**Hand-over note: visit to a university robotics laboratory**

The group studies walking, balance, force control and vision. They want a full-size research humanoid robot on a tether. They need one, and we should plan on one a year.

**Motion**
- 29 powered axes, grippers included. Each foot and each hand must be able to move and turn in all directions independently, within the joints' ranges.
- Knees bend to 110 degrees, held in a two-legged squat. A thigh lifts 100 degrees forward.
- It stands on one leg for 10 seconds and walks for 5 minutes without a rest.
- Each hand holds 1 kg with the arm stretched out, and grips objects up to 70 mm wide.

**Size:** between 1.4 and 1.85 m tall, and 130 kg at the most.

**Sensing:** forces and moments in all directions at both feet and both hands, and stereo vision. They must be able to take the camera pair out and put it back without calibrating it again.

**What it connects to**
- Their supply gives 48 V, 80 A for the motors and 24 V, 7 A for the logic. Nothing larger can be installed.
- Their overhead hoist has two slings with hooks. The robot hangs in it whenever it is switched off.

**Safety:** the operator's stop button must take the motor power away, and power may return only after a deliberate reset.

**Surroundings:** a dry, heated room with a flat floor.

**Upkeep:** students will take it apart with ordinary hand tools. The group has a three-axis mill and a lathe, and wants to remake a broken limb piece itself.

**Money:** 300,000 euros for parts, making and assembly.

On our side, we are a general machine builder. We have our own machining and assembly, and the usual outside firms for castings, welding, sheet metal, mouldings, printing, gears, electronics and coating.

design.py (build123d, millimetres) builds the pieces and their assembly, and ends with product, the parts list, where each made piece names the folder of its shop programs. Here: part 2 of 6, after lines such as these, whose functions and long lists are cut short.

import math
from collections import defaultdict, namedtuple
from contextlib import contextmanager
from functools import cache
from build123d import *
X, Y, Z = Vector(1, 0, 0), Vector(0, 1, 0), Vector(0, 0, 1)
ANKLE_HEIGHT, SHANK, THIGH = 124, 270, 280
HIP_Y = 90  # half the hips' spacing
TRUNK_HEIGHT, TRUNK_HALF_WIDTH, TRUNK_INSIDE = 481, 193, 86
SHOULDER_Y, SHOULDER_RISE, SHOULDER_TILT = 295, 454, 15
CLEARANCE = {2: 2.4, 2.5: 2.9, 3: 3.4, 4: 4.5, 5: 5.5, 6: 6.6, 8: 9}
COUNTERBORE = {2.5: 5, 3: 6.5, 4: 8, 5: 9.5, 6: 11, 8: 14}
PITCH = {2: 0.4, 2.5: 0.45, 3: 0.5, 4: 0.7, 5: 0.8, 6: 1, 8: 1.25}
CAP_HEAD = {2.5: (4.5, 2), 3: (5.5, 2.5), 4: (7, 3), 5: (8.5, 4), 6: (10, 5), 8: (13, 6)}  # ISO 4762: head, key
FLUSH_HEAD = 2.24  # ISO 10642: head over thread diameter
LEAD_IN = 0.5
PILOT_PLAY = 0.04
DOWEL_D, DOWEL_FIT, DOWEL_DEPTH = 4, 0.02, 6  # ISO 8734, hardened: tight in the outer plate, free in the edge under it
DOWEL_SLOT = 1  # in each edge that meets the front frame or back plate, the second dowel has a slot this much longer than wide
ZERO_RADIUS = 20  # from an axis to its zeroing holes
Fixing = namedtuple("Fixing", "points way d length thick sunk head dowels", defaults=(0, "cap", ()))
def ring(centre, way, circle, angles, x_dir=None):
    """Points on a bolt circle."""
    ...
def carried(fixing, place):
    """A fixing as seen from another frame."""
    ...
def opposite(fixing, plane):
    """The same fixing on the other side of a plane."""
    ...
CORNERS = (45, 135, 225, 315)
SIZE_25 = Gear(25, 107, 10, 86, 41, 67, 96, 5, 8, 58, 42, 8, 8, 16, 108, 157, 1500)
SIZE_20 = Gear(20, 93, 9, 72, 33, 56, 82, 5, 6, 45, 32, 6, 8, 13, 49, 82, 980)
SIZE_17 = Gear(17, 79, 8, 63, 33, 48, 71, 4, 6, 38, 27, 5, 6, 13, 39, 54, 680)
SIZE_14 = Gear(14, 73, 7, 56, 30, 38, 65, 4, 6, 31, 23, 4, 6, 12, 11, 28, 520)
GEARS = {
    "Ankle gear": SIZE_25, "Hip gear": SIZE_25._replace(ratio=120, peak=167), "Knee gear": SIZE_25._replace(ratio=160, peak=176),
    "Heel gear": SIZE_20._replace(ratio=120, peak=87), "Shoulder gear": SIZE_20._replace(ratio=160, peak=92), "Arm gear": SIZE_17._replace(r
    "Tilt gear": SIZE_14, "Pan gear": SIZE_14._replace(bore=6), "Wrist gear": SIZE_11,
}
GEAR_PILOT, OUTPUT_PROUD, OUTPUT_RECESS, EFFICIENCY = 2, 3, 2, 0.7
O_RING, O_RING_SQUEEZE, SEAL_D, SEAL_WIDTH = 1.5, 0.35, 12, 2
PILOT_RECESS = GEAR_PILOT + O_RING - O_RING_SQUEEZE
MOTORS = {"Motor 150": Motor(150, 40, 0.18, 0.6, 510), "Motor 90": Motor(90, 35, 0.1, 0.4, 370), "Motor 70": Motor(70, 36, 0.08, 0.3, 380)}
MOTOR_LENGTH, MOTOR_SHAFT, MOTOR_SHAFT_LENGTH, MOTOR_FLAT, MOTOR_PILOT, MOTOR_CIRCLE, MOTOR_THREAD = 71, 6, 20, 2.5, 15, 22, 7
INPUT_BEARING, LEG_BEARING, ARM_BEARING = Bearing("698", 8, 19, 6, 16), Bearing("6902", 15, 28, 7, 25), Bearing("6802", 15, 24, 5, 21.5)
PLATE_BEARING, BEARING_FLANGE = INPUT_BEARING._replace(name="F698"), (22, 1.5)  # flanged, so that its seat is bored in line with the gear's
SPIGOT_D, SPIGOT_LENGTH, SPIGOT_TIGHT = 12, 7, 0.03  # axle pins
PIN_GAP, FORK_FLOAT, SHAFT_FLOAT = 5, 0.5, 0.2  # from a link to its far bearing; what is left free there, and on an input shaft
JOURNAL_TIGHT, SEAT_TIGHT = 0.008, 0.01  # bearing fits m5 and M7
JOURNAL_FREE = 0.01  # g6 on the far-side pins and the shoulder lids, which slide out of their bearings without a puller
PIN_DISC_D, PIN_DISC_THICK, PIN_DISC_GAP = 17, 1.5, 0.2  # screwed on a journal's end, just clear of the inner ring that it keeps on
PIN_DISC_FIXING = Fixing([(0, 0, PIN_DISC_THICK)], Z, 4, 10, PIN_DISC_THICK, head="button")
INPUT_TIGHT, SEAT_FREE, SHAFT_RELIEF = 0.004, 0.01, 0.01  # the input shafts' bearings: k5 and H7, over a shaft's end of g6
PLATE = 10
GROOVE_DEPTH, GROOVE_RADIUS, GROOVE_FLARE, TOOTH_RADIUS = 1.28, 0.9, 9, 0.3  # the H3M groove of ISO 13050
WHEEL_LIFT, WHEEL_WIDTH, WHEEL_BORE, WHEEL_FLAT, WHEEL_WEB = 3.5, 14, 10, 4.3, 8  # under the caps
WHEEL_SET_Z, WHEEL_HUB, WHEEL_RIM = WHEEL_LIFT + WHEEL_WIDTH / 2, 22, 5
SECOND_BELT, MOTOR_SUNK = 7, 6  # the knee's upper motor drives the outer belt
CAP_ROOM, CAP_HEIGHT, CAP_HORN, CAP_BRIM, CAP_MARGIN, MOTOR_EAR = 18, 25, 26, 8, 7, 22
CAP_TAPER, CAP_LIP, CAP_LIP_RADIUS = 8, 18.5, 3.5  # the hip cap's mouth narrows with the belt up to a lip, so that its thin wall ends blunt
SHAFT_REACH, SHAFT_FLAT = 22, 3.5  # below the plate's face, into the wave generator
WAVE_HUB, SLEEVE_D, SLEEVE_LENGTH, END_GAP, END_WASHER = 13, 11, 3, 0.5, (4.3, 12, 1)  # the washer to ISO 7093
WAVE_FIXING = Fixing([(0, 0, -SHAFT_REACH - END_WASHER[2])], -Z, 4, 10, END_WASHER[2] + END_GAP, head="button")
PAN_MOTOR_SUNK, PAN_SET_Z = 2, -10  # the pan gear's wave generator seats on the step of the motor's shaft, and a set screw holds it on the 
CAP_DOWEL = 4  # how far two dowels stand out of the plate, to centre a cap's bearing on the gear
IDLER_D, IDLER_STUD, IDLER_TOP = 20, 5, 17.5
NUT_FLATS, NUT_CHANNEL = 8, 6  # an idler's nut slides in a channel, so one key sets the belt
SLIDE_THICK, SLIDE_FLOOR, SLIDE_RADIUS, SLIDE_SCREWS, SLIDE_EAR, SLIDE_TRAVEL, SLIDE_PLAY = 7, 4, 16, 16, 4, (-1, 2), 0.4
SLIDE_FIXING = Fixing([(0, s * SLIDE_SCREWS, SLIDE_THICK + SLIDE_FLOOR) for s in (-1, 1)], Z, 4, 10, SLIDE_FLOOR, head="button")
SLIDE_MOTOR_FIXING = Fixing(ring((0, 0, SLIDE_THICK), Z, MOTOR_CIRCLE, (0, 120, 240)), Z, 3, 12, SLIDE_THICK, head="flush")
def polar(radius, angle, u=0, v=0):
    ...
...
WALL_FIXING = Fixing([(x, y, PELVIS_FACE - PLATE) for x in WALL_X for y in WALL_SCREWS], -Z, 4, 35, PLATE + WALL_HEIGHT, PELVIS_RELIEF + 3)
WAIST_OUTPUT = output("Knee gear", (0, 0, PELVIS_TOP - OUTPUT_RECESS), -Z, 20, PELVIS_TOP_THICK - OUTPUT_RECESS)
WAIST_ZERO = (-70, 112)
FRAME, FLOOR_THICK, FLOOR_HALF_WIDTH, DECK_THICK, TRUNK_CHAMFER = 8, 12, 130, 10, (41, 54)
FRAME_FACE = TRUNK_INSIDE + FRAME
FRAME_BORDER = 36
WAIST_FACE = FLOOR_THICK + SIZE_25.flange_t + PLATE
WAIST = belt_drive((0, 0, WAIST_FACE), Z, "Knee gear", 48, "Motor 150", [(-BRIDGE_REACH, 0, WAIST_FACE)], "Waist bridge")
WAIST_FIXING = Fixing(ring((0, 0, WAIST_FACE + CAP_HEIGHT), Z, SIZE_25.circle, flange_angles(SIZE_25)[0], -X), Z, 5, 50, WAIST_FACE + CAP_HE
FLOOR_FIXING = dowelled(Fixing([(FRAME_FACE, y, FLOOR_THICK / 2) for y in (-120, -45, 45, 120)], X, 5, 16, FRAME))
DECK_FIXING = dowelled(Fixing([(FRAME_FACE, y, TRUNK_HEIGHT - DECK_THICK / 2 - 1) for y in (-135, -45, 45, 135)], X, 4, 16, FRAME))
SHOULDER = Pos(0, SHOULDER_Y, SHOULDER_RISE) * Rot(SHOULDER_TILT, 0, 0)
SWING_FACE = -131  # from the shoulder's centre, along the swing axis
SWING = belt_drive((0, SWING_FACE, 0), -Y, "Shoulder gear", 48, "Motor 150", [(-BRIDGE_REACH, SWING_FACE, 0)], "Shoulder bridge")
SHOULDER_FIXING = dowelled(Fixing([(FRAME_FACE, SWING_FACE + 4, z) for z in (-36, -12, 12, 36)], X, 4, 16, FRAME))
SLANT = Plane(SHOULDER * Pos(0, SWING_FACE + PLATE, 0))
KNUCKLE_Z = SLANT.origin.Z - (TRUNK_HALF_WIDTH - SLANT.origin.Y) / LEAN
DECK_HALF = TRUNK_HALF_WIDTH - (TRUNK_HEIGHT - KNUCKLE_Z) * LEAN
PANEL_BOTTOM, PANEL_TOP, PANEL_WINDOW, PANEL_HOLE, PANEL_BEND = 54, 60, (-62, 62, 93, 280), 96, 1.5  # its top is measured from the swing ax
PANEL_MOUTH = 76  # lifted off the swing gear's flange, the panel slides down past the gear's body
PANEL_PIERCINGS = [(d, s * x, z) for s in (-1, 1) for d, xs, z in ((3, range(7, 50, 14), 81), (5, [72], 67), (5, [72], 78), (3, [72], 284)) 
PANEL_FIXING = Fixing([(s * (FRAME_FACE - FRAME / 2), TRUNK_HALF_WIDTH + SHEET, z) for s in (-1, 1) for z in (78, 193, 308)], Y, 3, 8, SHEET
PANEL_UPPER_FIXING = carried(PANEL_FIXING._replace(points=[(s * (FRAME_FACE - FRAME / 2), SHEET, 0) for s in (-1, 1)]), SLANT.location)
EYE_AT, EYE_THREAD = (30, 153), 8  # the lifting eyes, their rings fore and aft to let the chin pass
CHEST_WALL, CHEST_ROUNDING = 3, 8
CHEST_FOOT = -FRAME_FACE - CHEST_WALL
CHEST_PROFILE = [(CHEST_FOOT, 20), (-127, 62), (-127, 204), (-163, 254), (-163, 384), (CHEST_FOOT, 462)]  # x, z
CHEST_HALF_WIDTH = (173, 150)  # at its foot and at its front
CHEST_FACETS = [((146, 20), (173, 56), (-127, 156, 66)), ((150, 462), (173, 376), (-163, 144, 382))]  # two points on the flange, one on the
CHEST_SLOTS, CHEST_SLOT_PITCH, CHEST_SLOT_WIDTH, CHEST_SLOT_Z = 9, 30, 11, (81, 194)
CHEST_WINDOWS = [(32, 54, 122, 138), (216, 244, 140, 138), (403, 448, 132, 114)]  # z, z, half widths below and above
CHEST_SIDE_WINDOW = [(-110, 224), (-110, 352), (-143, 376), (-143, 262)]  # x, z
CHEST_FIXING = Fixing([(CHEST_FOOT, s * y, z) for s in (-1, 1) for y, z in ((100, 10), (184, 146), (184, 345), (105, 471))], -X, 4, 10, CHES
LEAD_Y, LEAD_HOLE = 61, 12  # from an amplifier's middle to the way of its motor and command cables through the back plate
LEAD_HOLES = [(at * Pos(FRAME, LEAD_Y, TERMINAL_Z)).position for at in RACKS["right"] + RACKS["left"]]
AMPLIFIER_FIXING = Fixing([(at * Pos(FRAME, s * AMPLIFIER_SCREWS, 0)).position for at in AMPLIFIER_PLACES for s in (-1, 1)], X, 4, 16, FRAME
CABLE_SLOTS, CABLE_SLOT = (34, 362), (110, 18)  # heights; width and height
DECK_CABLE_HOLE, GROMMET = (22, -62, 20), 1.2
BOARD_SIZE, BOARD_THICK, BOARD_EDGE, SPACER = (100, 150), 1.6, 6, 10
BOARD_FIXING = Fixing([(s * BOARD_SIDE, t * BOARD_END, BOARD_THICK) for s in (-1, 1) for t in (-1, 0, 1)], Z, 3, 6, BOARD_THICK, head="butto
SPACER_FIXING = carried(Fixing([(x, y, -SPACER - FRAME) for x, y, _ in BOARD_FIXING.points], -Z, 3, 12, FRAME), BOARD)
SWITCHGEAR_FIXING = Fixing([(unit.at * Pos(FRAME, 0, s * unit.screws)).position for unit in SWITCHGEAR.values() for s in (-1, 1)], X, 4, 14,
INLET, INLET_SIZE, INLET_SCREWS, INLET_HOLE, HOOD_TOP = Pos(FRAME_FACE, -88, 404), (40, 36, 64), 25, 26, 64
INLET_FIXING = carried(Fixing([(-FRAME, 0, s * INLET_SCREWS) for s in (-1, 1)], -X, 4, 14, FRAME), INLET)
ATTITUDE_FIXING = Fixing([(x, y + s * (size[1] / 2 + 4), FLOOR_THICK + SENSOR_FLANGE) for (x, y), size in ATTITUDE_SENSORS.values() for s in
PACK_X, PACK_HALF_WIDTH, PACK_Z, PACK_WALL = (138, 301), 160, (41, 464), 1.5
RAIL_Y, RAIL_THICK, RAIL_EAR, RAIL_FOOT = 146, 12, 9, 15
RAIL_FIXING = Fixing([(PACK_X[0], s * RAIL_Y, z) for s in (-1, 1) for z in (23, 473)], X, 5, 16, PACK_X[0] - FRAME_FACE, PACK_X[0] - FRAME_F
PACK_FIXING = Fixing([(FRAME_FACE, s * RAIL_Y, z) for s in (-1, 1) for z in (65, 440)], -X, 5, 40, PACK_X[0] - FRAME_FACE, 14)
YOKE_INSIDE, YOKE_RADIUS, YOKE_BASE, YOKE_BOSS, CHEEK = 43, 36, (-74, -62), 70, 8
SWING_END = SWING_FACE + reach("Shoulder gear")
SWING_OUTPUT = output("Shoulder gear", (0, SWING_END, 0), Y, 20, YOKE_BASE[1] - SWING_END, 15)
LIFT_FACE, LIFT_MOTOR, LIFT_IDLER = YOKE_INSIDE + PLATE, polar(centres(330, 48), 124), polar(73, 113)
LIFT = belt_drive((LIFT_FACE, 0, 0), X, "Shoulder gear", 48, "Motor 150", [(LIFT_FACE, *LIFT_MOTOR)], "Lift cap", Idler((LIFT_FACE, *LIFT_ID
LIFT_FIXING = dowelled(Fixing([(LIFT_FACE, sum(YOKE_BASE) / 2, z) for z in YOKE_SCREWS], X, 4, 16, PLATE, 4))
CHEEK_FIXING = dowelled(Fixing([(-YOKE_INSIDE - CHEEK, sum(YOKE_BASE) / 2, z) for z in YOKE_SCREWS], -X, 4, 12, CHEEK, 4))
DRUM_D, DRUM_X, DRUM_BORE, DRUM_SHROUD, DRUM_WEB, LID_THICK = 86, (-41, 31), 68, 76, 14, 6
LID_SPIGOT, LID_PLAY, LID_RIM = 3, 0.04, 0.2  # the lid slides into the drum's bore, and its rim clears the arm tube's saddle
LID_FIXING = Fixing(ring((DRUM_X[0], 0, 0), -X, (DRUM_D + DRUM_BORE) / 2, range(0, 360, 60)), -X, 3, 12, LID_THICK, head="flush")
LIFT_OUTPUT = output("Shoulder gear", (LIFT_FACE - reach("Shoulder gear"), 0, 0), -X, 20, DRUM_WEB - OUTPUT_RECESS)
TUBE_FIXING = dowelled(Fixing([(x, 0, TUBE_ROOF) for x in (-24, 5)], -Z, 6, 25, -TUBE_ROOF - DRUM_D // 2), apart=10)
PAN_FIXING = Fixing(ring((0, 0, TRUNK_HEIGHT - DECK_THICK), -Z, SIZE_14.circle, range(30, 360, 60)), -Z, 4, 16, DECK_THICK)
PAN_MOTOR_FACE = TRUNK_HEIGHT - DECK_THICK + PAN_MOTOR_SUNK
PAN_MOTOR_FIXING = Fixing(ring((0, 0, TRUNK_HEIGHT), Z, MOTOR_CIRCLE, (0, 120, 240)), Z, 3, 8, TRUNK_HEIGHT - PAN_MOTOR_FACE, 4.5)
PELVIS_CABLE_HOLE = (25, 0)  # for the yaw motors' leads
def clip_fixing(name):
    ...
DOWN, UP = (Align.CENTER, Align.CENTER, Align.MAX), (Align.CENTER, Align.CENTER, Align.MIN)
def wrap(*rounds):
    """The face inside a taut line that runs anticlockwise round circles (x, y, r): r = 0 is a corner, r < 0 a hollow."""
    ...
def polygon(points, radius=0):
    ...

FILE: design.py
def rectangle(u0, u1, v0, v1, radius=0):
    return polygon([(u0, v0), (u1, v0), (u1, v1), (u0, v1)], radius)


def disc(d, u=0, v=0):
    return Face(Wire.make_circle(d / 2)).moved(Pos(u, v))


def slab(outline, axis, start, end, mode=Mode.ADD):
    """Extrudes an outline along an axis. The outline is drawn in (y, z), (x, z) or (x, y)."""
    plane = Plane.YZ.offset(start) if axis == X else Plane.XZ.offset(-start) if axis == Y else Plane.XY.offset(start)
    extrude(plane * outline, abs(end - start), dir=axis * math.copysign(1, end - start), mode=mode)


def block(x, y, z, mode=Mode.ADD):
    slab(rectangle(*x, *y), Z, *z, mode)


def turned(profile, place=Location()):
    """Revolves a profile of (radius, height) about z."""
    revolve(place * (Plane.XZ * polygon(profile)), Axis.Z.located(place))


def hole(points, way, d, depth, lead=0, start=0):
    """Holes that go in against way, from start below each point."""
    with Locations(*[Plane(Vector(p) - way * start, z_dir=way) for p in points]):
        Cylinder(d / 2, depth, align=DOWN, mode=Mode.SUBTRACT)
        if lead:
            Cone(d / 2, d / 2 + lead, lead, align=DOWN, mode=Mode.SUBTRACT)


def clearance(*fixings):
    for f in fixings:
        hole(f.points, f.way, CLEARANCE[f.d], f.thick, (FLUSH_HEAD * f.d - CLEARANCE[f.d]) / 2 if f.head == "flush" else 0)
        if f.sunk:
            hole(f.points, f.way, COUNTERBORE[f.d], f.sunk)
        if f.dowels:
            hole(f.dowels, f.way, DOWEL_D - DOWEL_FIT, f.thick)


def tapped(*fixings, depth=None, slotted=False):
    """slotted: the last dowel's seat is a slot along the row, so the first alone sets the place along it."""
    width, deep = DOWEL_D + DOWEL_FIT, DOWEL_DEPTH + 1.5
    for f in fixings:
        hole(f.points, f.way, f.d, depth or math.ceil(f.length - f.thick + f.sunk + 3.5 * PITCH[f.d]), start=f.thick)
        if f.dowels:
            hole(f.dowels[:-1] if slotted else f.dowels, f.way, width, deep, start=f.thick)
        if slotted:
            edge = Plane(f.dowels[-1] - f.way * f.thick, x_dir=f.dowels[-1] - f.dowels[0], z_dir=f.way)
            extrude(edge * wrap(*[(s * DOWEL_SLOT / 2, 0, width / 2) for s in (-1, 1)]), deep, dir=-f.way, mode=Mode.SUBTRACT)


def zeroing_holes(points, way, depth):
    hole(points, way, DOWEL_D + DOWEL_FIT, depth)


def bearing_seat(bearing, centre, way, thick, fit=-SEAT_TIGHT):
    hole([centre], way, bearing.outside + fit, bearing.width, LEAD_IN)
    hole([centre], way, bearing.lip, thick)


def spigot_seat(centre, way, depth):
    hole([centre], way, SPIGOT_D, depth, LEAD_IN)


def output_seat(seat):
    """The recess that centres a link on a gear's output flange, and its screw holes."""
    way = seat.fixing.way
    hole([seat.centre - way * OUTPUT_RECESS], -way, seat.gear.out_d + PILOT_PLAY, OUTPUT_RECESS, LEAD_IN)
    clearance(seat.fixing)


def motor_fixing(drive, spot, thick=PLATE):
    """Three screws through a plate into a motor's face."""
    centre = drive.plane.from_local_coords(spot)
    return Fixing(ring(centre, drive.plane.z_dir, MOTOR_CIRCLE, (0, 120, 240), drive.plane.x_dir), drive.plane.z_dir, 3, thick + 4, thick, head="button")


def flange_fixing(drive):
    """The countersunk screws that hold a gear to its plate until the cap is on; all four where there is no cap."""
    gear, plane = GEARS[drive.gear], drive.plane
    angles = flange_angles(gear)[1] if drive.cap else CORNERS
    return Fixing(ring(plane.origin, plane.z_dir, gear.circle, angles, plane.x_dir), plane.z_dir, gear.bolt, 16, PLATE, head="flush")


def slide_place(drive):
    """The face of a drive's first motor, where it stands on a slide."""
    return BRIDGE_SLIDE if "bridge" in str(drive.cap) else Pos(drive.motors[0] - Z * (SLIDE_FLOOR + SLIDE_THICK))


def slide_outline(near=0, far=0, play=0):
    """An oval flange, or the room that it sweeps along x."""
    body, ear = SLIDE_RADIUS + play, SLIDE_EAR + play
    end = lambda x, s: [(x, -s * SLIDE_SCREWS, ear), (x, 0, body), (x, s * SLIDE_SCREWS, ear)]
    return wrap(*end(far, 1), *end(near, -1)) if far else wrap(*end(0, 1), (0, 0, body))


def slide_seat(place):
    """The pocket for a motor's slide, the slots for its screws, and the hole for the shaft."""
    plane = Plane(place)
    floor = plane.offset(SLIDE_THICK)
    extrude(plane * slide_outline(*SLIDE_TRAVEL, SLIDE_PLAY), SLIDE_THICK, dir=plane.z_dir, mode=Mode.SUBTRACT)
    for _, y, _ in SLIDE_FIXING.points:
        extrude(floor * wrap(*[(x, y, CLEARANCE[SLIDE_FIXING.d] / 2) for x in SLIDE_TRAVEL]), SLIDE_FLOOR, dir=plane.z_dir, mode=Mode.SUBTRACT)
    hole([floor.from_local_coords((sum(SLIDE_TRAVEL) / 2, 0, 0))], -plane.z_dir, MOTOR_SHAFT + 4, SLIDE_FLOOR)


def drive_seat(drive, through=False):
    """All that a plate needs for a belt drive: the gear's pilot, the input bearing or seal, flange holes, the cap's dowels, motor seats and the idler's slot or hole."""
    gear, plane, way = GEARS[drive.gear], drive.plane, drive.plane.z_dir
    hole([plane.origin - way * PLATE], -way, gear.pilot + PILOT_PLAY, PILOT_RECESS, LEAD_IN)
    if not through:
        clearance(flange_fixing(drive))
    if drive.cap:
        hole([plane.origin], way, BEARING_FLANGE[0] + 0.5, BEARING_FLANGE[1])
        hole([plane.origin], way, PLATE_BEARING.outside + SEAT_FREE, PLATE, LEAD_IN, BEARING_FLANGE[1])
        hole(ring(plane.origin, way, gear.circle, flange_angles(gear)[0], plane.x_dir), way, CLEARANCE[gear.bolt], PLATE)
        hole([plane.from_local_coords(p) for p in cap_dowels(gear)], way, DOWEL_D - DOWEL_FIT, PLATE)
    else:
        hole([plane.origin], way, SEAL_D, PLATE, LEAD_IN)
    for k, spot in enumerate([] if "bridge" in str(drive.cap) else drive.motors):
        under = plane.from_local_coords(spot) - way * PLATE
        if k:
            hole([under], -way, MOTORS[drive.motor].d + 1, MOTOR_SUNK)
        if drive.slide and not k:
            slide_seat(plane.location * slide_place(drive))
        else:
            hole([under], -way, MOTOR_PILOT + PILOT_PLAY, PLATE - k * MOTOR_SUNK, LEAD_IN, k * MOTOR_SUNK)
            clearance(motor_fixing(drive, spot))
    if (idler := drive.idler) and not idler.slack:
        hole([plane.from_local_coords(idler.at)], way, IDLER_STUD, PLATE)
    elif idler:
        onward = math.copysign(1, idler.at.Y) * (1 if idler.inside else -1)
        slot = lambda width, over=0: wrap(*[(idler.at.X, idler.at.Y + onward * travel, width / 2) for travel in (-idler.slack - over, idler.tight + over)])
        extrude(plane * slot(CLEARANCE[IDLER_STUD]), PLATE, dir=-way, mode=Mode.SUBTRACT)
        extrude(plane.offset(-PLATE) * slot(NUT_FLATS + 0.3, 1), NUT_CHANNEL, dir=way, mode=Mode.SUBTRACT)


def groove_circle(teeth):
    """The radius on which the middles of a pulley's round roots lie."""
    return tip_radius(teeth) - GROOVE_DEPTH + GROOVE_RADIUS


def toothed(teeth):
    """The outline of an HTD pulley: round roots, flared flanks and rounded tips, with a groove on +x."""
    root, crest = groove_circle(teeth), tip_radius(teeth) - TOOTH_RADIUS
    half = math.degrees(math.asin((GROOVE_RADIUS + TOOTH_RADIUS - root * math.sin(math.radians(GROOVE_FLARE))) / crest)) + GROOVE_FLARE
    groove = ((crest, -half, TOOTH_RADIUS), (root, 0, -GROOVE_RADIUS), (crest, half, TOOTH_RADIUS))
    return wrap(*[(*polar(radius, k * 360 / teeth + angle), r) for k in range(teeth) for radius, angle, r in groove])


def d_shape(d, flat):
    """A shaft's section with its flat toward +x."""
    with BuildSketch() as sketch:
        Circle(d / 2)
        with Locations((flat + d / 2, 0)):
            Rectangle(d, d, mode=Mode.SUBTRACT)
    return sketch.sketch


def hex_socket(key, top, depth):
    slab(polygon([Vector(key / math.sqrt(3), 0).rotate(Axis.Z, a) for a in range(0, 360, 60)]), Z, top, top - depth, Mode.SUBTRACT)


def mirrored(part):
    return mirror(part, Plane.XZ)


# ================================================================ pieces of the belt drives
def cap_fixing(gear, brim=False):
    top, sunk = CAP_BRIM if brim else CAP_HEIGHT, 6 if gear.size == 20 else 5
    length = 20 if brim else 40 if gear.size == 25 else 35
    return Fixing(ring((0, 0, top), Z, gear.circle, flange_angles(gear)[0]), Z, gear.bolt, length, top + PLATE, sunk)


def cap_wall(teeth, radius, lipped=False):
    """A wall round the large pulley, open toward the motor."""
    room = round(tip_radius(teeth) + 2.5, 1)
    with BuildSketch() as sketch:
        Circle(radius)
        Circle(room, mode=Mode.SUBTRACT)
        if lipped:
            add(wrap((0, 0, room), (room / math.sin(math.radians(CAP_TAPER)), 0, 0)), mode=Mode.SUBTRACT)
            add(rectangle(CAP_LIP, 2 * radius, -room, room, CAP_LIP_RADIUS), mode=Mode.SUBTRACT)
        else:
            add(rectangle(0, radius, -room, room), mode=Mode.SUBTRACT)
        add(rectangle(min(CAP_HORN, radius / 2), radius, -radius, radius), mode=Mode.SUBTRACT)
    return sketch.sketch


def cap_roof(gear, teeth):
    radius = cap_radius(gear)
    horn = min(CAP_HORN, radius / 2)
    with BuildSketch() as sketch:
        Circle(radius)
        add(rectangle(horn, radius, -radius, radius), mode=Mode.SUBTRACT)
        Circle(max(round(tip_radius(teeth) + 5), horn + 8))
        fillet([v for v in sketch.vertices() if abs(v.X - horn) < 0.01 and math.hypot(v.X, v.Y) < radius - 1], 6)
    return sketch.sketch


def cap_seats(gear):
    """The outer bearing's sliding seat and the two dowel holes that centre it."""
    bearing_seat(INPUT_BEARING, (0, 0, CAP_ROOM), -Z, CAP_HEIGHT - CAP_ROOM, SEAT_FREE)
    hole(cap_dowels(gear), -Z, DOWEL_D + DOWEL_FIT, CAP_DOWEL + 1.5)


def bearing_cap(gear, teeth, roof=None):
    """Carries the input shaft's outer bearing over the large pulley."""
    with BuildPart() as cap:
        slab(cap_wall(teeth, cap_radius(gear)), Z, 0, CAP_ROOM)
        slab(roof or cap_roof(gear, teeth), Z, CAP_ROOM, CAP_HEIGHT)
        cap_seats(gear)
        clearance(cap_fixing(gear))
    return cap.part


def motor_bridge(gear, sunk=True):
    """A bearing cap with an ear, on which the motor's slide lies with the shaft toward the plate."""
    with BuildPart() as bridge:
        slab(cap_wall(48, cap_radius(gear)), Z, 0, CAP_ROOM)
        slab(wrap((0, 0, cap_radius(gear)), (BRIDGE_REACH, 0, MOTOR_EAR)), Z, CAP_ROOM, CAP_HEIGHT)
        cap_seats(gear)
        slide_seat(BRIDGE_SLIDE)
        clearance(cap_fixing(gear) if sunk else cap_fixing(gear)._replace(sunk=0))
    return bridge.part


def make_motor_slide():
    """Screwed to a motor's face, which is z = 0."""
    with BuildPart() as slide:
        slab(slide_outline(), Z, 0, SLIDE_THICK)
        hole([(0, 0, 0)], -Z, MOTOR_PILOT + PILOT_PLAY, 2.5, LEAD_IN)
        hole([(0, 0, 0)], -Z, MOTOR_SHAFT + 3, SLIDE_THICK)
        clearance(SLIDE_MOTOR_FIXING)
        tapped(SLIDE_FIXING, depth=SLIDE_THICK)
    return slide.part


def make_leg_cap():
    return bearing_cap(SIZE_25, 72)


def make_ankle_cap():
    """Its roof is cut straight across, and leaves the pulley's rim open."""
    radius = cap_radius(SIZE_25)
    return bearing_cap(SIZE_25, 72, disc(2 * radius) - rectangle(CAP_HORN, radius, -radius, radius))


def make_heel_cap():
    with BuildPart() as cap:
        add(bearing_cap(SIZE_20, 72))
        tapped(carried(clip_fixing("heel"), ANKLE_ROLL.plane.location.inverse()), depth=CAP_HEIGHT - CAP_ROOM)
    return cap.part


def make_lift_cap():
    return bearing_cap(SIZE_20, 48)


def make_elbow_cap():
    return bearing_cap(SIZE_17, 48)


def make_neck_cap():
    return bearing_cap(SIZE_14, 48)


def make_hip_cap():
    """A drum on a brim, with a hole through which the pulley is seen."""
    drum, sight = 41, polar(32, -23)
    with BuildPart() as cap:
        slab(cap_wall(72, cap_radius(SIZE_25), lipped=True), Z, 0, CAP_BRIM)
        slab(cap_wall(72, drum, lipped=True), Z, CAP_BRIM, CAP_ROOM)
        slab(disc(2 * drum), Z, CAP_ROOM, CAP_HEIGHT)
        cap_seats(SIZE_25)
        hole([(*sight, CAP_HEIGHT)], Z, 4.5, CAP_HEIGHT - CAP_ROOM)
        clearance(cap_fixing(SIZE_25, brim=True))
    return cap.part


def make_waist_bridge():
    return motor_bridge(SIZE_25)


def make_shoulder_bridge():
    return motor_bridge(SIZE_20)


def make_twist_bridge():
    return motor_bridge(SIZE_17, sunk=False)


def make_input_shaft_blank():
    """Turned with a journal for each bearing, and the pulley's seat between them."""
    journal, end, seat = (INPUT_BEARING.bore + INPUT_TIGHT) / 2, (INPUT_BEARING.bore - SHAFT_RELIEF) / 2, WHEEL_BORE / 2 - 0.01
    tip, shoulder, width = END_GAP - SHAFT_REACH, CAP_ROOM - SHAFT_FLOAT, INPUT_BEARING.width
    with BuildPart() as blank:
        turned([(0, tip), (end - LEAD_IN, tip), (end, tip + LEAD_IN), (end, -width - 1), (journal, -width), (journal, 0), (seat, 0), (seat, shoulder),
                (journal, shoulder), (journal, shoulder + width - LEAD_IN), (journal - LEAD_IN, shoulder + width), (0, shoulder + width)])
    return blank.part


def make_input_shaft():
    """Has a flat for the pulley's set screw, and a flat and a tapped end for the wave generator."""
    across = (-WHEEL_BORE / 2, WHEEL_BORE / 2)
    with BuildPart() as shaft:
        add(make_input_shaft_blank())
        block((SHAFT_FLAT, WHEEL_BORE), across, (-SHAFT_REACH, -INPUT_BEARING.width - 2), Mode.SUBTRACT)
        block((WHEEL_FLAT, WHEEL_BORE), across, (WHEEL_SET_Z - 4, WHEEL_SET_Z + 4), Mode.SUBTRACT)
        tapped(WAVE_FIXING)
    return shaft.part


def large_pulley(teeth):
    """Wide enough for two belts; its set screw is reached through the rim."""
    rim, top, relief = tip_radius(teeth), WHEEL_LIFT + WHEEL_WIDTH, (WHEEL_WIDTH - WHEEL_WEB) / 2
    with BuildPart() as pulley:
        slab(toothed(teeth), Z, WHEEL_LIFT, top)
        for face, depth in ((WHEEL_LIFT, relief), (top, -relief)):
            slab(disc(2 * round(rim - WHEEL_RIM)) - disc(WHEEL_HUB), Z, face, face + depth, Mode.SUBTRACT)
        hole([(0, 0, top)], Z, WHEEL_BORE, WHEEL_WIDTH, LEAD_IN)
        hole([(rim, 0, WHEEL_SET_Z)], X, 4, rim)
        hole([(rim, 0, WHEEL_SET_Z)], X, 5, rim - 14)
    return pulley.part


def make_leg_pulley():
    return large_pulley(72)


def make_arm_pulley():
    return large_pulley(48)


def axle_pin(bearing):
    """Pressed into a link up to its collar, whose face is z = 0; its journal runs in the bearing on the far side of a fork."""
    spigot, journal, shoulder = (SPIGOT_D + SPIGOT_TIGHT) / 2, (bearing.bore - JOURNAL_FREE) / 2, (bearing.bore + 0.3 * (bearing.outside - bearing.bore)) // 1 / 2
    collar, top = PIN_GAP - FORK_FLOAT, PIN_GAP + bearing.width + PIN_DISC_GAP
    with BuildPart() as pin:
        turned([(0, -SPIGOT_LENGTH), (spigot - LEAD_IN, -SPIGOT_LENGTH), (spigot, LEAD_IN - SPIGOT_LENGTH), (spigot, 0), (shoulder, 0), (shoulder, collar),
                (journal, collar), (journal, top - LEAD_IN), (journal - LEAD_IN, top), (0, top)])
        tapped(carried(PIN_DISC_FIXING, Pos(0, 0, top)))
    return pin.part


def make_leg_pin():
    return axle_pin(LEG_BEARING)


def make_elbow_pin():
    return axle_pin(ARM_BEARING)


def make_pin_disc():
    return tube_part(CLEARANCE[PIN_DISC_FIXING.d], PIN_DISC_D, 0, PIN_DISC_THICK)


# ================================================================ leg
def driver_hole(fixing):
    return COUNTERBORE[fixing.d] if fixing.sunk else CAP_HEAD[fixing.d][0] + 0.25


def cross_frame(roll, inner):
    """Joins the roll gear behind it to the pitch gear beside it. Its far walls hold the pins, and have holes for the driver."""
    rear, outer, half = roll.centre.X + OUTPUT_RECESS, PITCH_OUTPUT.centre.Y + OUTPUT_RECESS, CROSS_HEIGHT / 2
    with BuildPart() as frame:
        slab(rectangle(CROSS_FRONT, rear, inner, outer, 3), Z, -half, half)
        slab(rectangle(CROSS_FRONT + CROSS_FRONT_WALL, rear - PLATE, inner + CROSS_PIN_WALL, outer - CROSS_WALL, CROSS_CORNER), Z, -half, half, Mode.SUBTRACT)
        for seat, centre, wall in ((PITCH_OUTPUT, Y * inner, CROSS_PIN_WALL), (roll, X * CROSS_FRONT, CROSS_FRONT_WALL)):
            f = seat.fixing
            across = (centre - f.points[0]).dot(f.way)
            hole(f.points, f.way, driver_hole(f), across, start=-across)
            output_seat(seat)
            spigot_seat(centre, f.way, wall)
            zeroing_holes([centre + Z * s * ZERO_RADIUS for s in (-1, 1)], f.way, wall)
    return frame.part


def make_hip_cross():
    return cross_frame(HIP_ROLL_OUTPUT, THIGH_PIN)


def make_ankle_cross():
    return cross_frame(ANKLE_ROLL_OUTPUT, SHANK_PIN)


def make_hip_fork():
    """The front bearing of the hip's roll axis."""
    (a, b), (c, d), top = CRANK_FRONT_Z, CRANK_REAR_Z, HIP_DECK[1] - 0.5
    hollows = [(FORK_FACE + PLATE, c), (CRANK_FACE, b)]
    with BuildSketch() as side:
        add(polygon([(FORK_FACE, -FORK_RADIUS), (FORK_FACE + PLATE, -FORK_RADIUS), hollows[0], (CRANK_FACE + PLATE, d), (CRANK_FACE + PLATE, top), (CRANK_FACE, top), hollows[1], (FORK_FACE, a)]))
        fillet([v for v in side.vertices() if (round(v.X), round(v.Y)) in hollows], 7.5)
    with BuildPart() as plate:
        slab(side.sketch, Y, -FORK_RADIUS, FORK_RADIUS)
        fillet(plate.edges().filter_by(Axis.X).group_by(Axis.Z)[0], FORK_ROUNDING)
        bearing_seat(LEG_BEARING, (FORK_FACE, 0, 0), -X, PLATE)
        zeroing_holes([(FORK_FACE, 0, ZERO_RADIUS)], -X, PLATE)
        clearance(HIP_FORK_FIXING)
    return plate.part


def make_ankle_fork():
    """The front bearing of the ankle's roll axis."""
    with BuildPart() as plate:
        slab(wrap((0, 0, FORK_RADIUS), (-FORK_RADIUS, ANKLE_DECK[0], 0), (FORK_RADIUS, ANKLE_DECK[0], 0)), X, FORK_FACE, FORK_FACE + PLATE)
        bearing_seat(LEG_BEARING, (FORK_FACE, 0, 0), -X, PLATE)
        zeroing_holes([(FORK_FACE, 0, -ZERO_RADIUS)], -X, PLATE)
        clearance(ANKLE_FORK_FIXING)
    return plate.part


def make_hip_top():
    """Hangs on the yaw gear and carries both ends of the roll axis."""
    with BuildPart() as top:
        block((CRANK_FACE + PLATE, HIP_ROLL_FACE - PLATE), (-DECK_HALF_WIDTH, DECK_HALF_WIDTH), HIP_DECK)
        slab(disc(YAW_BOSS), Z, HIP_DECK[1], YAW_RISE + OUTPUT_RECESS)
        output_seat(YAW_OUTPUT)
        tapped(HIP_FORK_FIXING, HIP_ROLL_FIXING)
    return top.part


def make_right_hip_plate():
    """The rear plate of the hip; its ear holds the roll motor above the thigh, and its inner edge is hollowed for the yaw motor."""
    with BuildPart() as plate:
        slab(wrap((0, 0, LEG_DISC), (HIP_ROLL_IDLER[0] + 3, HIP_ROLL_IDLER[1] - 2, 14), (*HIP_ROLL_MOTOR, MOTOR_EAR), (34, HIP_DECK[1] + 20, -20),
                  (-DECK_HALF_WIDTH, HIP_DECK[1], 0), (-DECK_HALF_WIDTH - 34, HIP_DECK[1] - 10, -30)), X, HIP_ROLL_FACE - PLATE, HIP_ROLL_FACE)
        drive_seat(HIP_ROLL)
        clearance(HIP_ROLL_FIXING)
    return plate.part


def make_left_hip_plate():
    return mirrored(make_right_hip_plate())


def make_right_thigh_plate():
    """Carries the hip pitch and knee drives."""
    with BuildPart() as plate:
        slab(wrap((0, 0, LEG_DISC), (0, -THIGH, LEG_DISC), *THIGH_WAIST), Y, PITCH_FACE - PLATE, PITCH_FACE)
        drive_seat(HIP_PITCH)
        drive_seat(KNEE)
        slab(disc(KNEE_SPOTFACE, *KNEE_MOTORS[1]) - disc(MOTOR_CIRCLE + 8, *KNEE_MOTORS[1]), Y, PITCH_FACE - 1, PITCH_FACE, Mode.SUBTRACT)
        hole([on_plate(*p) for p in THIGH_SPARES], Y, SPARE_D, PLATE)
        clearance(THIGH_WEB_FIXING, FRONT_WEB_FIXING)
        tapped(COVER_FIXING)
    return plate.part


def make_left_thigh_plate():
    return mirrored(make_right_thigh_plate())


def make_right_thigh_inner_plate():
    corner = 12
    with BuildPart() as plate:
        slab(wrap((0, 0, 26), (corner - LEG_DISC, COVER_Z[1], corner), (corner - LEG_DISC, COVER_Z[0], corner), (0, -THIGH, 32),
                  *[(THIGH_INNER_REAR + THIGH_INNER_HOLLOW, z, -THIGH_INNER_HOLLOW) for z in (-190, -110)]), Y, THIGH_INNER, THIGH_INNER + PLATE)
        for z in (0, -THIGH):
            bearing_seat(LEG_BEARING, (0, THIGH_INNER, z), -Y, PLATE)
        zeroing_holes([(0, THIGH_INNER, z) for z in (-ZERO_RADIUS, ZERO_RADIUS - THIGH)], -Y, PLATE)
        clearance(opposite(THIGH_WEB_FIXING, THIGH_MIDDLE), opposite(FRONT_WEB_FIXING, THIGH_MIDDLE))
        tapped(COVER_FIXING, clip_fixing("thigh"))
    return plate.part


def make_left_thigh_inner_plate():
    return mirrored(make_right_thigh_inner_plate())


def web(x, z, outer, inner):
    """A plate that lies between a link's two sides, on the screws from each."""
    block(x, (inner.points[0].Y + inner.thick, PITCH_FACE - outer.thick), z)
    tapped(outer, inner)


def make_thigh_web():
    with BuildPart() as part:
        web(THIGH_WEB_X, (THIGH_WEB_Z - WEB / 2, THIGH_WEB_Z + WEB / 2), THIGH_WEB_FIXING, opposite(THIGH_WEB_FIXING, THIGH_MIDDLE))
    return part.part


def make_thigh_front_web():
    x = FRONT_WEB_FIXING.points[0][0]
    with BuildPart() as part:
        web((x - WEB / 2, x + WEB / 2), FRONT_WEB_Z, FRONT_WEB_FIXING, opposite(FRONT_WEB_FIXING, THIGH_MIDDLE))
    return part.part


def make_thigh_cover():
    radius, depth = COVER_NOTCH
    with BuildPart() as cover:
        slab(rectangle(THIGH_INNER, PITCH_FACE, *COVER_Z, 3) - disc(2 * radius, 0, COVER_Z[1] + radius - depth), X, -LEG_DISC - SHEET, -LEG_DISC)
        clearance(COVER_FIXING)
    return cover.part


def make_knee_hub():
    """Takes the knee gear's torque down to the shank's bridge."""
    foot = BRIDGE_Z + BRIDGE_THICK / 2
    with BuildPart() as hub:
        slab(wrap((0, 0, HUB_RADIUS), (-SHANK_HALF_WIDTH, foot, 0), (SHANK_HALF_WIDTH, foot, 0)), Y, HUB_FACE - HUB_THICK, HUB_FACE)
        output_seat(KNEE_OUTPUT)
        tapped(HUB_FIXING)
    return hub.part


def make_shank_bridge():
    with BuildPart() as part:
        web((-SHANK_HALF_WIDTH, SHANK_HALF_WIDTH), (BRIDGE_Z - BRIDGE_THICK / 2, BRIDGE_Z + BRIDGE_THICK / 2), BRIDGE_FIXING, INNER_BRIDGE_FIXING)
        clearance(HUB_FIXING)
        tapped(*front_and_rear(clip_fixing("shank")))
    return part.part


def make_shank_web():
    with BuildPart() as part:
        web((-SHANK_HALF_WIDTH, SHANK_HALF_WIDTH), (SHANK_WEB_Z - WEB / 2, SHANK_WEB_Z + WEB / 2), SHANK_WEB_FIXING, opposite(SHANK_WEB_FIXING, SHANK_MIDDLE))
    return part.part

def make_shank_plate():
    """Carries the ankle pitch drive; it begins below the thigh's disc."""
    x, z, r = SHANK_FLARE
    with BuildPart() as plate:
        slab(wrap((SHANK_HALF_WIDTH, SHANK_TOP, 0), (-SHANK_HALF_WIDTH, SHANK_TOP, 0), (-x, z, r), (0, -SHANK, LEG_DISC), (x, z, r)), Y, PITCH_FACE - PLATE, PITCH_FACE)
        fillet(plate.edges().filter_by(Axis.X).group_by(Axis.Z)[-1].sort_by(Axis.Y)[-1], SHANK_ROUNDING)
        with Locations(*[(0, PITCH_FACE, FLUTE_Z - k * FLUTE_PITCH) for k in range(SHANK_FLUTES)]):
            Box(2 * LEG_DISC, 2 * FLUTE_DEPTH, FLUTE_WIDTH, mode=Mode.SUBTRACT)
        drive_seat(ANKLE_PITCH)
        hole([on_plate(-ANKLE_IDLER[0], ANKLE_IDLER[1])], Y, IDLER_STUD, PLATE)  # for the idler, when the plate serves the other leg
        hole([on_plate(*SHANK_SPARE)], Y, SPARE_D, PLATE)
        clearance(BRIDGE_FIXING, SHANK_WEB_FIXING)
    return plate.part


def make_shank_inner_plate():
    """Its upper end lies inside the thigh's inner plate."""
    across = (-LEG_DISC, LEG_DISC)
    with BuildPart() as plate:
        slab(wrap((0, 0, SHANK_HALF_WIDTH), (0, -SHANK, SHANK_HALF_WIDTH)), Y, SHANK_INNER, THIGH_PIN + PLATE)
        block(across, (SHANK_INNER, THIGH_PIN), (SHANK_TOP, LEG_DISC), Mode.SUBTRACT)
        block(across, (SHANK_INNER + PLATE, THIGH_PIN + PLATE), (-SHANK - LEG_DISC, SHANK_STEP_END), Mode.SUBTRACT)
        spigot_seat((0, THIGH_PIN, 0), -Y, PLATE)
        bearing_seat(LEG_BEARING, (0, SHANK_INNER, -SHANK), -Y, PLATE)
        zeroing_holes([(0, THIGH_PIN, ZERO_RADIUS), (0, SHANK_INNER, ZERO_RADIUS - SHANK)], -Y, PLATE)
        clearance(INNER_BRIDGE_FIXING, opposite(SHANK_WEB_FIXING, SHANK_MIDDLE))
    return plate.part


def make_heel_plate():
    """Stands on the ankle's base and carries the roll drive."""
    under = ANKLE_DECK[0]
    with BuildPart() as plate:
        slab(wrap((DECK_HALF_WIDTH, under, 0), (0, 0, ROLL_DISC), (*ANKLE_ROLL_MOTOR, MOTOR_EAR), (0, 0, ROLL_DISC), (-DECK_HALF_WIDTH, under, 0)), X, ANKLE_ROLL_FACE - PLATE, ANKLE_ROLL_FACE)
        drive_seat(ANKLE_ROLL)
        clearance(ANKLE_ROLL_FIXING)
    return plate.part


def make_ankle_base():
    with BuildPart() as base:
        block((FORK_FACE + PLATE, ANKLE_ROLL_FACE - PLATE), (-DECK_HALF_WIDTH, DECK_HALF_WIDTH), ANKLE_DECK)
        clearance(SENSOR_TOP_FIXING)
        tapped(ANKLE_FORK_FIXING, ANKLE_ROLL_FIXING)
    return base.part


def make_foot_plate():
    """Pocketed between the two bands, round a seat for the force sensor."""
    top, half = FOOT_UNDER + FOOT_THICK, FOOT_WIDTH / 2
    with BuildPart() as foot:
        slab(rectangle(*FOOT_X, -half, half, 4), Z, FOOT_UNDER, top)
        pocket = rectangle(BAND_X[0] + BAND_WIDTH / 2 + 2, BAND_X[1] - BAND_WIDTH / 2 - 2, FOOT_RIM - half, half - FOOT_RIM, 8)
        slab(pocket - disc(ANKLE_SENSOR_D + 4), Z, top - FOOT_POCKET, top, Mode.SUBTRACT)
        clearance(SOLE_FIXING)
    return foot.part


# ================================================================ pelvis
def make_pelvis_plate():
    """Carries both hip yaw drives."""
    (front, rear), y, r = PELVIS_X, PELVIS_HALF_WIDTH - 3, 3
    with BuildPart() as plate:
        slab(wrap((rear - r, y, r), (0, HIP_Y, LEG_DISC), (front + r, y, r), (front + r, -y, r), (0, -HIP_Y, LEG_DISC), (rear - r, -y, r)), Z, PELVIS_FACE - PLATE, PELVIS_FACE)
        block((front, front + PLATE), (-PELVIS_TOP_HALF_WIDTH, PELVIS_TOP_HALF_WIDTH), (PELVIS_FACE - PLATE, PELVIS_FACE - PLATE + PELVIS_RELIEF), Mode.SUBTRACT)
        for drive in HIP_YAW.values():
            drive_seat(drive)
        hole([(*PELVIS_CABLE_HOLE, PELVIS_FACE)], Z, DECK_CABLE_HOLE[2], PLATE, LEAD_IN)
        clearance(WALL_FIXING)
    return plate.part


def make_pelvis_wall():
    with BuildPart() as wall:
        slab(rectangle(-PLATE / 2, PLATE / 2, -PELVIS_HALF_WIDTH, PELVIS_HALF_WIDTH, 3), Z, 0, WALL_HEIGHT)
        hole([(0, y, WALL_HEIGHT) for y in WALL_SCREWS], Z, CLEARANCE[WALL_FIXING.d], WALL_HEIGHT)
    return wall.part


def make_pelvis_top():
    with BuildPart() as top:
        slab(rectangle(*PELVIS_X, -PELVIS_TOP_HALF_WIDTH, PELVIS_TOP_HALF_WIDTH, 3), Z, PELVIS_TOP - PELVIS_TOP_THICK, PELVIS_TOP)
        output_seat(WAIST_OUTPUT)
        zeroing_holes([(*WAIST_ZERO, PELVIS_TOP)], Z, PELVIS_TOP_THICK)
        tapped(WALL_FIXING, depth=PELVIS_TOP_THICK)
        tapped(*both_sides(clip_fixing("pelvis side")), *both_sides(clip_fixing("pelvis rear")))
    return top.part


# ================================================================ trunk
def front_and_rear(fixing):
    return fixing, opposite(fixing, Plane.YZ)


def crosswise(fixing):
    """Front and rear, with the dowels counted from opposite ends."""
    return fixing, opposite(fixing._replace(dowels=fixing.dowels[::-1]), Plane.YZ)


def both_sides(fixing):
    return fixing, opposite(fixing, Plane.XZ)


def trunk_outline():
    w, (inward, c) = TRUNK_HALF_WIDTH, TRUNK_CHAMFER
    return polygon([(inward - w, 0), (w - inward, 0), (w, c), (w, KNUCKLE_Z), (DECK_HALF, TRUNK_HEIGHT), (-DECK_HALF, TRUNK_HEIGHT), (-w, KNUCKLE_Z), (-w, c)], 3)


FRAME_FIXINGS = [FLOOR_FIXING, DECK_FIXING, *both_sides(carried(SHOULDER_FIXING, SHOULDER))]
FRONT_FIXINGS = [opposite(f, Plane.YZ)._replace(head="flush") for f in FRAME_FIXINGS]  # these lie under the chest cover's flange


def make_trunk_floor():
    with BuildPart() as floor:
        block((-TRUNK_INSIDE, TRUNK_INSIDE), (-FLOOR_HALF_WIDTH, FLOOR_HALF_WIDTH), (0, FLOOR_THICK))
        hole([(0, 0, FLOOR_THICK)], Z, SIZE_25.body + PILOT_PLAY, FLOOR_THICK, LEAD_IN)
        zeroing_holes([(*WAIST_ZERO, FLOOR_THICK)], Z, FLOOR_THICK)
        tapped(WAIST_FIXING, depth=FLOOR_THICK)
        tapped(*crosswise(FLOOR_FIXING), slotted=True)
        tapped(ATTITUDE_FIXING)
    return floor.part


def make_waist_plate():
    with BuildPart() as plate:
        slab(disc(2 * cap_radius(SIZE_25)), Z, WAIST_FACE - PLATE, WAIST_FACE)
        drive_seat(WAIST, through=True)
    return plate.part


def make_front_frame():
    w, b = TRUNK_HALF_WIDTH - FRAME_BORDER, FRAME_BORDER
    with BuildPart() as frame:
        slab(trunk_outline(), X, -FRAME_FACE, -TRUNK_INSIDE)
        slab(polygon([(b - w, 24), (w - b, 24), (w, 24 + b), (w, KNUCKLE_Z), (w - 24, TRUNK_HEIGHT - 24), (24 - w, TRUNK_HEIGHT - 24), (-w, KNUCKLE_Z), (-w, 24 + b)], 10), X, -FRAME_FACE, -TRUNK_INSIDE, Mode.SUBTRACT)
        clearance(*FRONT_FIXINGS)
        tapped(CHEST_FIXING, depth=FRAME)
        tapped(*both_sides(PANEL_FIXING), *both_sides(PANEL_UPPER_FIXING))
    return frame.part


def make_back_plate():
    """The trunk's back, on which the amplifiers stand and shed their heat."""
    with BuildPart() as plate:
        slab(trunk_outline(), X, TRUNK_INSIDE, FRAME_FACE)
        clearance(*FRAME_FIXINGS, AMPLIFIER_FIXING, SPACER_FIXING, SWITCHGEAR_FIXING, INLET_FIXING)
        tapped(RAIL_FIXING, *both_sides(clip_fixing("back")), depth=FRAME)
        hole(LEAD_HOLES, X, LEAD_HOLE, FRAME)
        hole([INLET.position], X, INLET_HOLE, FRAME)
        for z in CABLE_SLOTS:
            slab(wrap(*[(s * (CABLE_SLOT[0] - CABLE_SLOT[1]) / 2, z, CABLE_SLOT[1] / 2) for s in (-1, 1)]), X, TRUNK_INSIDE, FRAME_FACE, Mode.SUBTRACT)
        tapped(*both_sides(PANEL_FIXING), *both_sides(PANEL_UPPER_FIXING))
    return plate.part


def make_trunk_deck():
    """The trunk's top, with the neck's pan drive and the lifting eyes."""
    with BuildPart() as deck:
        block((-TRUNK_INSIDE, TRUNK_INSIDE), (-int(DECK_HALF), int(DECK_HALF)), (TRUNK_HEIGHT - DECK_THICK, TRUNK_HEIGHT))
        hole([(0, 0, TRUNK_HEIGHT)], Z, SIZE_14.pilot + PILOT_PLAY, PILOT_RECESS, LEAD_IN)
        hole([(0, 0, TRUNK_HEIGHT - DECK_THICK)], -Z, MOTORS["Motor 90"].d + 1, PAN_MOTOR_SUNK)
        hole([(0, 0, PAN_MOTOR_FACE)], -Z, MOTOR_PILOT + PILOT_PLAY, 2.5, LEAD_IN)
        hole([(0, 0, TRUNK_HEIGHT)], Z, SEAL_D, DECK_THICK, LEAD_IN, PILOT_RECESS)
        hole([(EYE_AT[0], s * EYE_AT[1], TRUNK_HEIGHT) for s in (-1, 1)], Z, EYE_THREAD, DECK_THICK)
        hole([(*DECK_CABLE_HOLE[:2], TRUNK_HEIGHT)], Z, DECK_CABLE_HOLE[2], DECK_THICK, LEAD_IN)
        clearance(PAN_FIXING, PAN_MOTOR_FIXING)
        tapped(*crosswise(DECK_FIXING), slotted=True)
        tapped(clip_fixing("deck"), depth=DECK_THICK)
    return deck.part


def make_shoulder_plate():
    """Stands aslant between front frame and back plate, and carries the swing drive; a key reaches the motor's slide through two holes."""
    with BuildPart() as plate:
        block((-TRUNK_INSIDE, TRUNK_INSIDE), (SWING_FACE, SWING_FACE + PLATE), (-ROLL_DISC, ROLL_DISC))
        drive_seat(SWING)
        hole([(-BRIDGE_REACH, SWING_FACE, y) for _, y, _ in SLIDE_FIXING.points], -Y, 9, PLATE)
        tapped(*crosswise(SHOULDER_FIXING), slotted=True)
    return plate.part


def panel_cutout(z=0):
    """Round the swing gear's flange, and open to the top edge."""
    return disc(PANEL_HOLE, 0, z) + rectangle(-PANEL_MOUTH / 2, PANEL_MOUTH / 2, z, z + PANEL_TOP + 1)


def make_side_panel():
    w, top = TRUNK_HALF_WIDTH, [SLANT.from_local_coords((0, y, PANEL_TOP)) for y in (SHEET, 0)]
    outer_knuckle = KNUCKLE_Z + SHEET * math.tan(math.radians(SHOULDER_TILT / 2))
    with BuildPart() as panel:
        slab(polygon([(w, PANEL_BOTTOM), (w + SHEET, PANEL_BOTTOM), (w + SHEET, outer_knuckle), *[(p.Y, p.Z) for p in top], (w, KNUCKLE_Z)]), X, -FRAME_FACE, FRAME_FACE)
        for z, radius in ((KNUCKLE_Z, PANEL_BEND), (outer_knuckle, PANEL_BEND + SHEET)):
            fillet([e for e in panel.edges().filter_by(Axis.X) if abs(e.center().Z - z) < 0.001], radius)
        slab(rectangle(*PANEL_WINDOW, 6), Y, w, w + SHEET, Mode.SUBTRACT)
        extrude(SLANT.location * (Plane.XZ * panel_cutout()), SHEET, dir=SLANT.y_dir, mode=Mode.SUBTRACT)
        for d, x, z in PANEL_PIERCINGS:
            hole([(x, w + SHEET, z)], Y, d, SHEET)
        clearance(PANEL_FIXING, PANEL_UPPER_FIXING)
    return panel.part


def chest_bulge(inset):
    """The two-stepped bulge of the chest cover, or the room inside it; it reaches back through the flange."""
    (foot, low), (_, high) = CHEST_PROFILE[0], CHEST_PROFILE[-1]
    run_on = lambda p, q: (foot + 20, p[1] + (p[1] - q[1]) * 20 / (p[0] - q[0]))
    front = min(x for x, _ in CHEST_PROFILE)
    wide = run_on((foot, CHEST_HALF_WIDTH[0]), (front, CHEST_HALF_WIDTH[1]))
    side = polygon([run_on(*CHEST_PROFILE[:2]), *CHEST_PROFILE[1:-1], run_on(*CHEST_PROFILE[:-3:-1])][::-1])
    plan = polygon([(wide[0], -wide[1]), wide, (front, CHEST_HALF_WIDTH[1]), (front, -CHEST_HALF_WIDTH[1])])
    if inset:
        side, plan = (Face(s.face().outer_wire().offset_2d(-inset, Kind.INTERSECTION)) for s in (side, plan))
    with BuildPart() as bulge:
        slab(side, Y, -TRUNK_HALF_WIDTH, TRUNK_HALF_WIDTH)
        slab(plan, Z, low - 50, high + 50, Mode.INTERSECT)
        for near, far, apex in CHEST_FACETS:
            for s in (-1, 1):
                a, b, c = (Vector(x, s * y, z) for x, y, z in ((foot, *near), (foot, *far), apex))
                normal = (b - a).cross(c - a).normalized()
                split(bisect_by=Plane(a, z_dir=normal * math.copysign(1, normal.Y * s)).offset(-inset), keep=Keep.BOTTOM)
        fillet([e for e in bulge.edges() if e.center().X < foot + 10 and e.is_interior is False], CHEST_ROUNDING - inset)
    return bulge.part


def chest_openings():
    """The slots and windows in the cover's front, in (y, z)."""
    r = CHEST_SLOT_WIDTH / 2
    slots = [wrap((y, CHEST_SLOT_Z[0] + r, r), (y, CHEST_SLOT_Z[1] - r, r)) for y in [(k - (CHEST_SLOTS - 1) / 2) * CHEST_SLOT_PITCH for k in range(CHEST_SLOTS)]]
    return slots + [polygon([(-below, z0), (below, z0), (above, z1), (-above, z1)], 5) for z0, z1, below, above in CHEST_WINDOWS]


def make_chest_cover():
    outside, inside = chest_bulge(0), chest_bulge(CHEST_WALL)
    with BuildPart() as cover:
        add(outside)
        split(bisect_by=Plane.YZ.offset(CHEST_FOOT), keep=Keep.BOTTOM)
        slab(trunk_outline(), X, CHEST_FOOT, -FRAME_FACE)
        add(inside, mode=Mode.SUBTRACT)
        for opening in chest_openings():
            slab(opening, X, -2 * FRAME_FACE, -FRAME_FACE, Mode.SUBTRACT)
        for s in (-1, 1):
            slab(polygon(CHEST_SIDE_WINDOW, 5), Y, s * (CHEST_HALF_WIDTH[1] - 2), s * TRUNK_HALF_WIDTH, Mode.SUBTRACT)
        clearance(CHEST_FIXING)
    return cover.part


def make_power_board():
    """Spreads the 48 V bus over twelve fused feeders, and carries its capacitors and its precharge relay and thermistor."""
    with BuildPart() as board:
        with BuildSketch():
            RectangleRounded(*BOARD_SIZE, 2)
        extrude(amount=BOARD_THICK)
        hole(BOARD_FIXING.points, Z, 3.2, BOARD_THICK)
    return board.part


def make_pack_rail():
    """Holds the controller off the back, with room for the cables between them; its ends slope out to ears above and below the case."""
    ear = FRAME_FACE + RAIL_EAR + 4
    with BuildPart() as rail:
        side = [(FRAME_FACE, RAIL_FOOT), (ear, RAIL_FOOT), *[(PACK_X[0], z) for z in PACK_Z], (ear, TRUNK_HEIGHT), (FRAME_FACE, TRUNK_HEIGHT)]
        slab(polygon(side), Y, RAIL_Y - RAIL_THICK / 2, RAIL_Y + RAIL_THICK / 2)
        clearance(RAIL_FIXING, PACK_FIXING)
        tapped(clip_fixing("lower rail"), clip_fixing("upper rail"), depth=RAIL_THICK)
    return rail.part


# ================================================================ arm
def make_yoke_base():
    with BuildPart() as base:
        block((-YOKE_INSIDE, YOKE_INSIDE), YOKE_BASE, (-YOKE_RADIUS, YOKE_RADIUS))
        slab(disc(YOKE_BOSS), Y, SWING_END - OUTPUT_RECESS, YOKE_BASE[0])
        output_seat(SWING_OUTPUT)
        tapped(LIFT_FIXING, CHEEK_FIXING)
    return base.part


def make_yoke_cheek():
    with BuildPart() as cheek:
        slab(wrap((0, 0, YOKE_RADIUS), (YOKE_BASE[0], YOKE_RADIUS, 0), (YOKE_BASE[0], -YOKE_RADIUS, 0)), X, -YOKE_INSIDE - CHEEK, -YOKE_INSIDE)
        bearing_seat(ARM_BEARING, (-YOKE_INSIDE - CHEEK, 0, 0), -X, CHEEK)
        clearance(CHEEK_FIXING)
    return cheek.part


def make_right_lift_plate():
    """The yoke's rear cheek; its ear holds the lift motor above the shoulder."""
    with BuildPart() as plate:
        slab(wrap((0, 0, ROLL_DISC), (*LIFT_MOTOR, MOTOR_EAR), (YOKE_BASE[0] - 30, YOKE_RADIUS, -30), (YOKE_BASE[0], -YOKE_RADIUS, 0)), X, YOKE_INSIDE, LIFT_FACE)
        drive_seat(LIFT)
        clearance(LIFT_FIXING)
    return plate.part


def make_left_lift_plate():
    return mirrored(make_right_lift_plate())


ALONG_X = Rot(0, 90, 0)


def make_shoulder_drum():
    """Sits on the lift gear's output and shrouds its body."""
    front, rear, r, bore = DRUM_X[0] + LID_THICK, DRUM_X[1], DRUM_D / 2, DRUM_BORE / 2
    face = LIFT_OUTPUT.centre.X + OUTPUT_RECESS
    with BuildPart() as drum:
        turned([(0, face - DRUM_WEB), (bore, face - DRUM_WEB), (bore, front + LEAD_IN), (bore + LEAD_IN, front),
                (r, front), (r, rear), (DRUM_SHROUD / 2, rear), (DRUM_SHROUD / 2, face), (0, face)], ALONG_X)
        output_seat(LIFT_OUTPUT)
        tapped(TUBE_FIXING, LID_FIXING)
        hole([(p.X, 0, 0) for p in TUBE_FIXING.dowels], Z, DOWEL_D + DOWEL_FIT, r)  # the dowels' seats go through the wall
    return drum.part


def make_shoulder_lid():
    """Centred in the drum by a spigot and screwed on, so that it comes off for the lift gear's screws; its journal runs in the front cheek."""
    front, r, spigot, journal = DRUM_X[0], DRUM_D / 2 - LID_RIM, (DRUM_BORE - LID_PLAY) / 2, (ARM_BEARING.bore - JOURNAL_FREE) / 2
    seat, inner = front + LID_THICK, front + LID_THICK + LID_SPIGOT
    end, shoulder = -YOKE_INSIDE - CHEEK - PIN_DISC_GAP, ARM_BEARING.bore / 2 + 1
    collar = end + PIN_DISC_GAP + ARM_BEARING.width + FORK_FLOAT
    with BuildPart() as lid:
        turned([(0, end), (journal - LEAD_IN, end), (journal, end + LEAD_IN), (journal, collar), (shoulder, collar), (shoulder, front),
                (r, front), (r, seat), (spigot, seat), (spigot, inner - LEAD_IN), (spigot - LEAD_IN, inner), (0, inner)], ALONG_X)
        clearance(LID_FIXING)
        tapped(carried(PIN_DISC_FIXING, facing((end, 0, 0), -X)))
    return lid.part
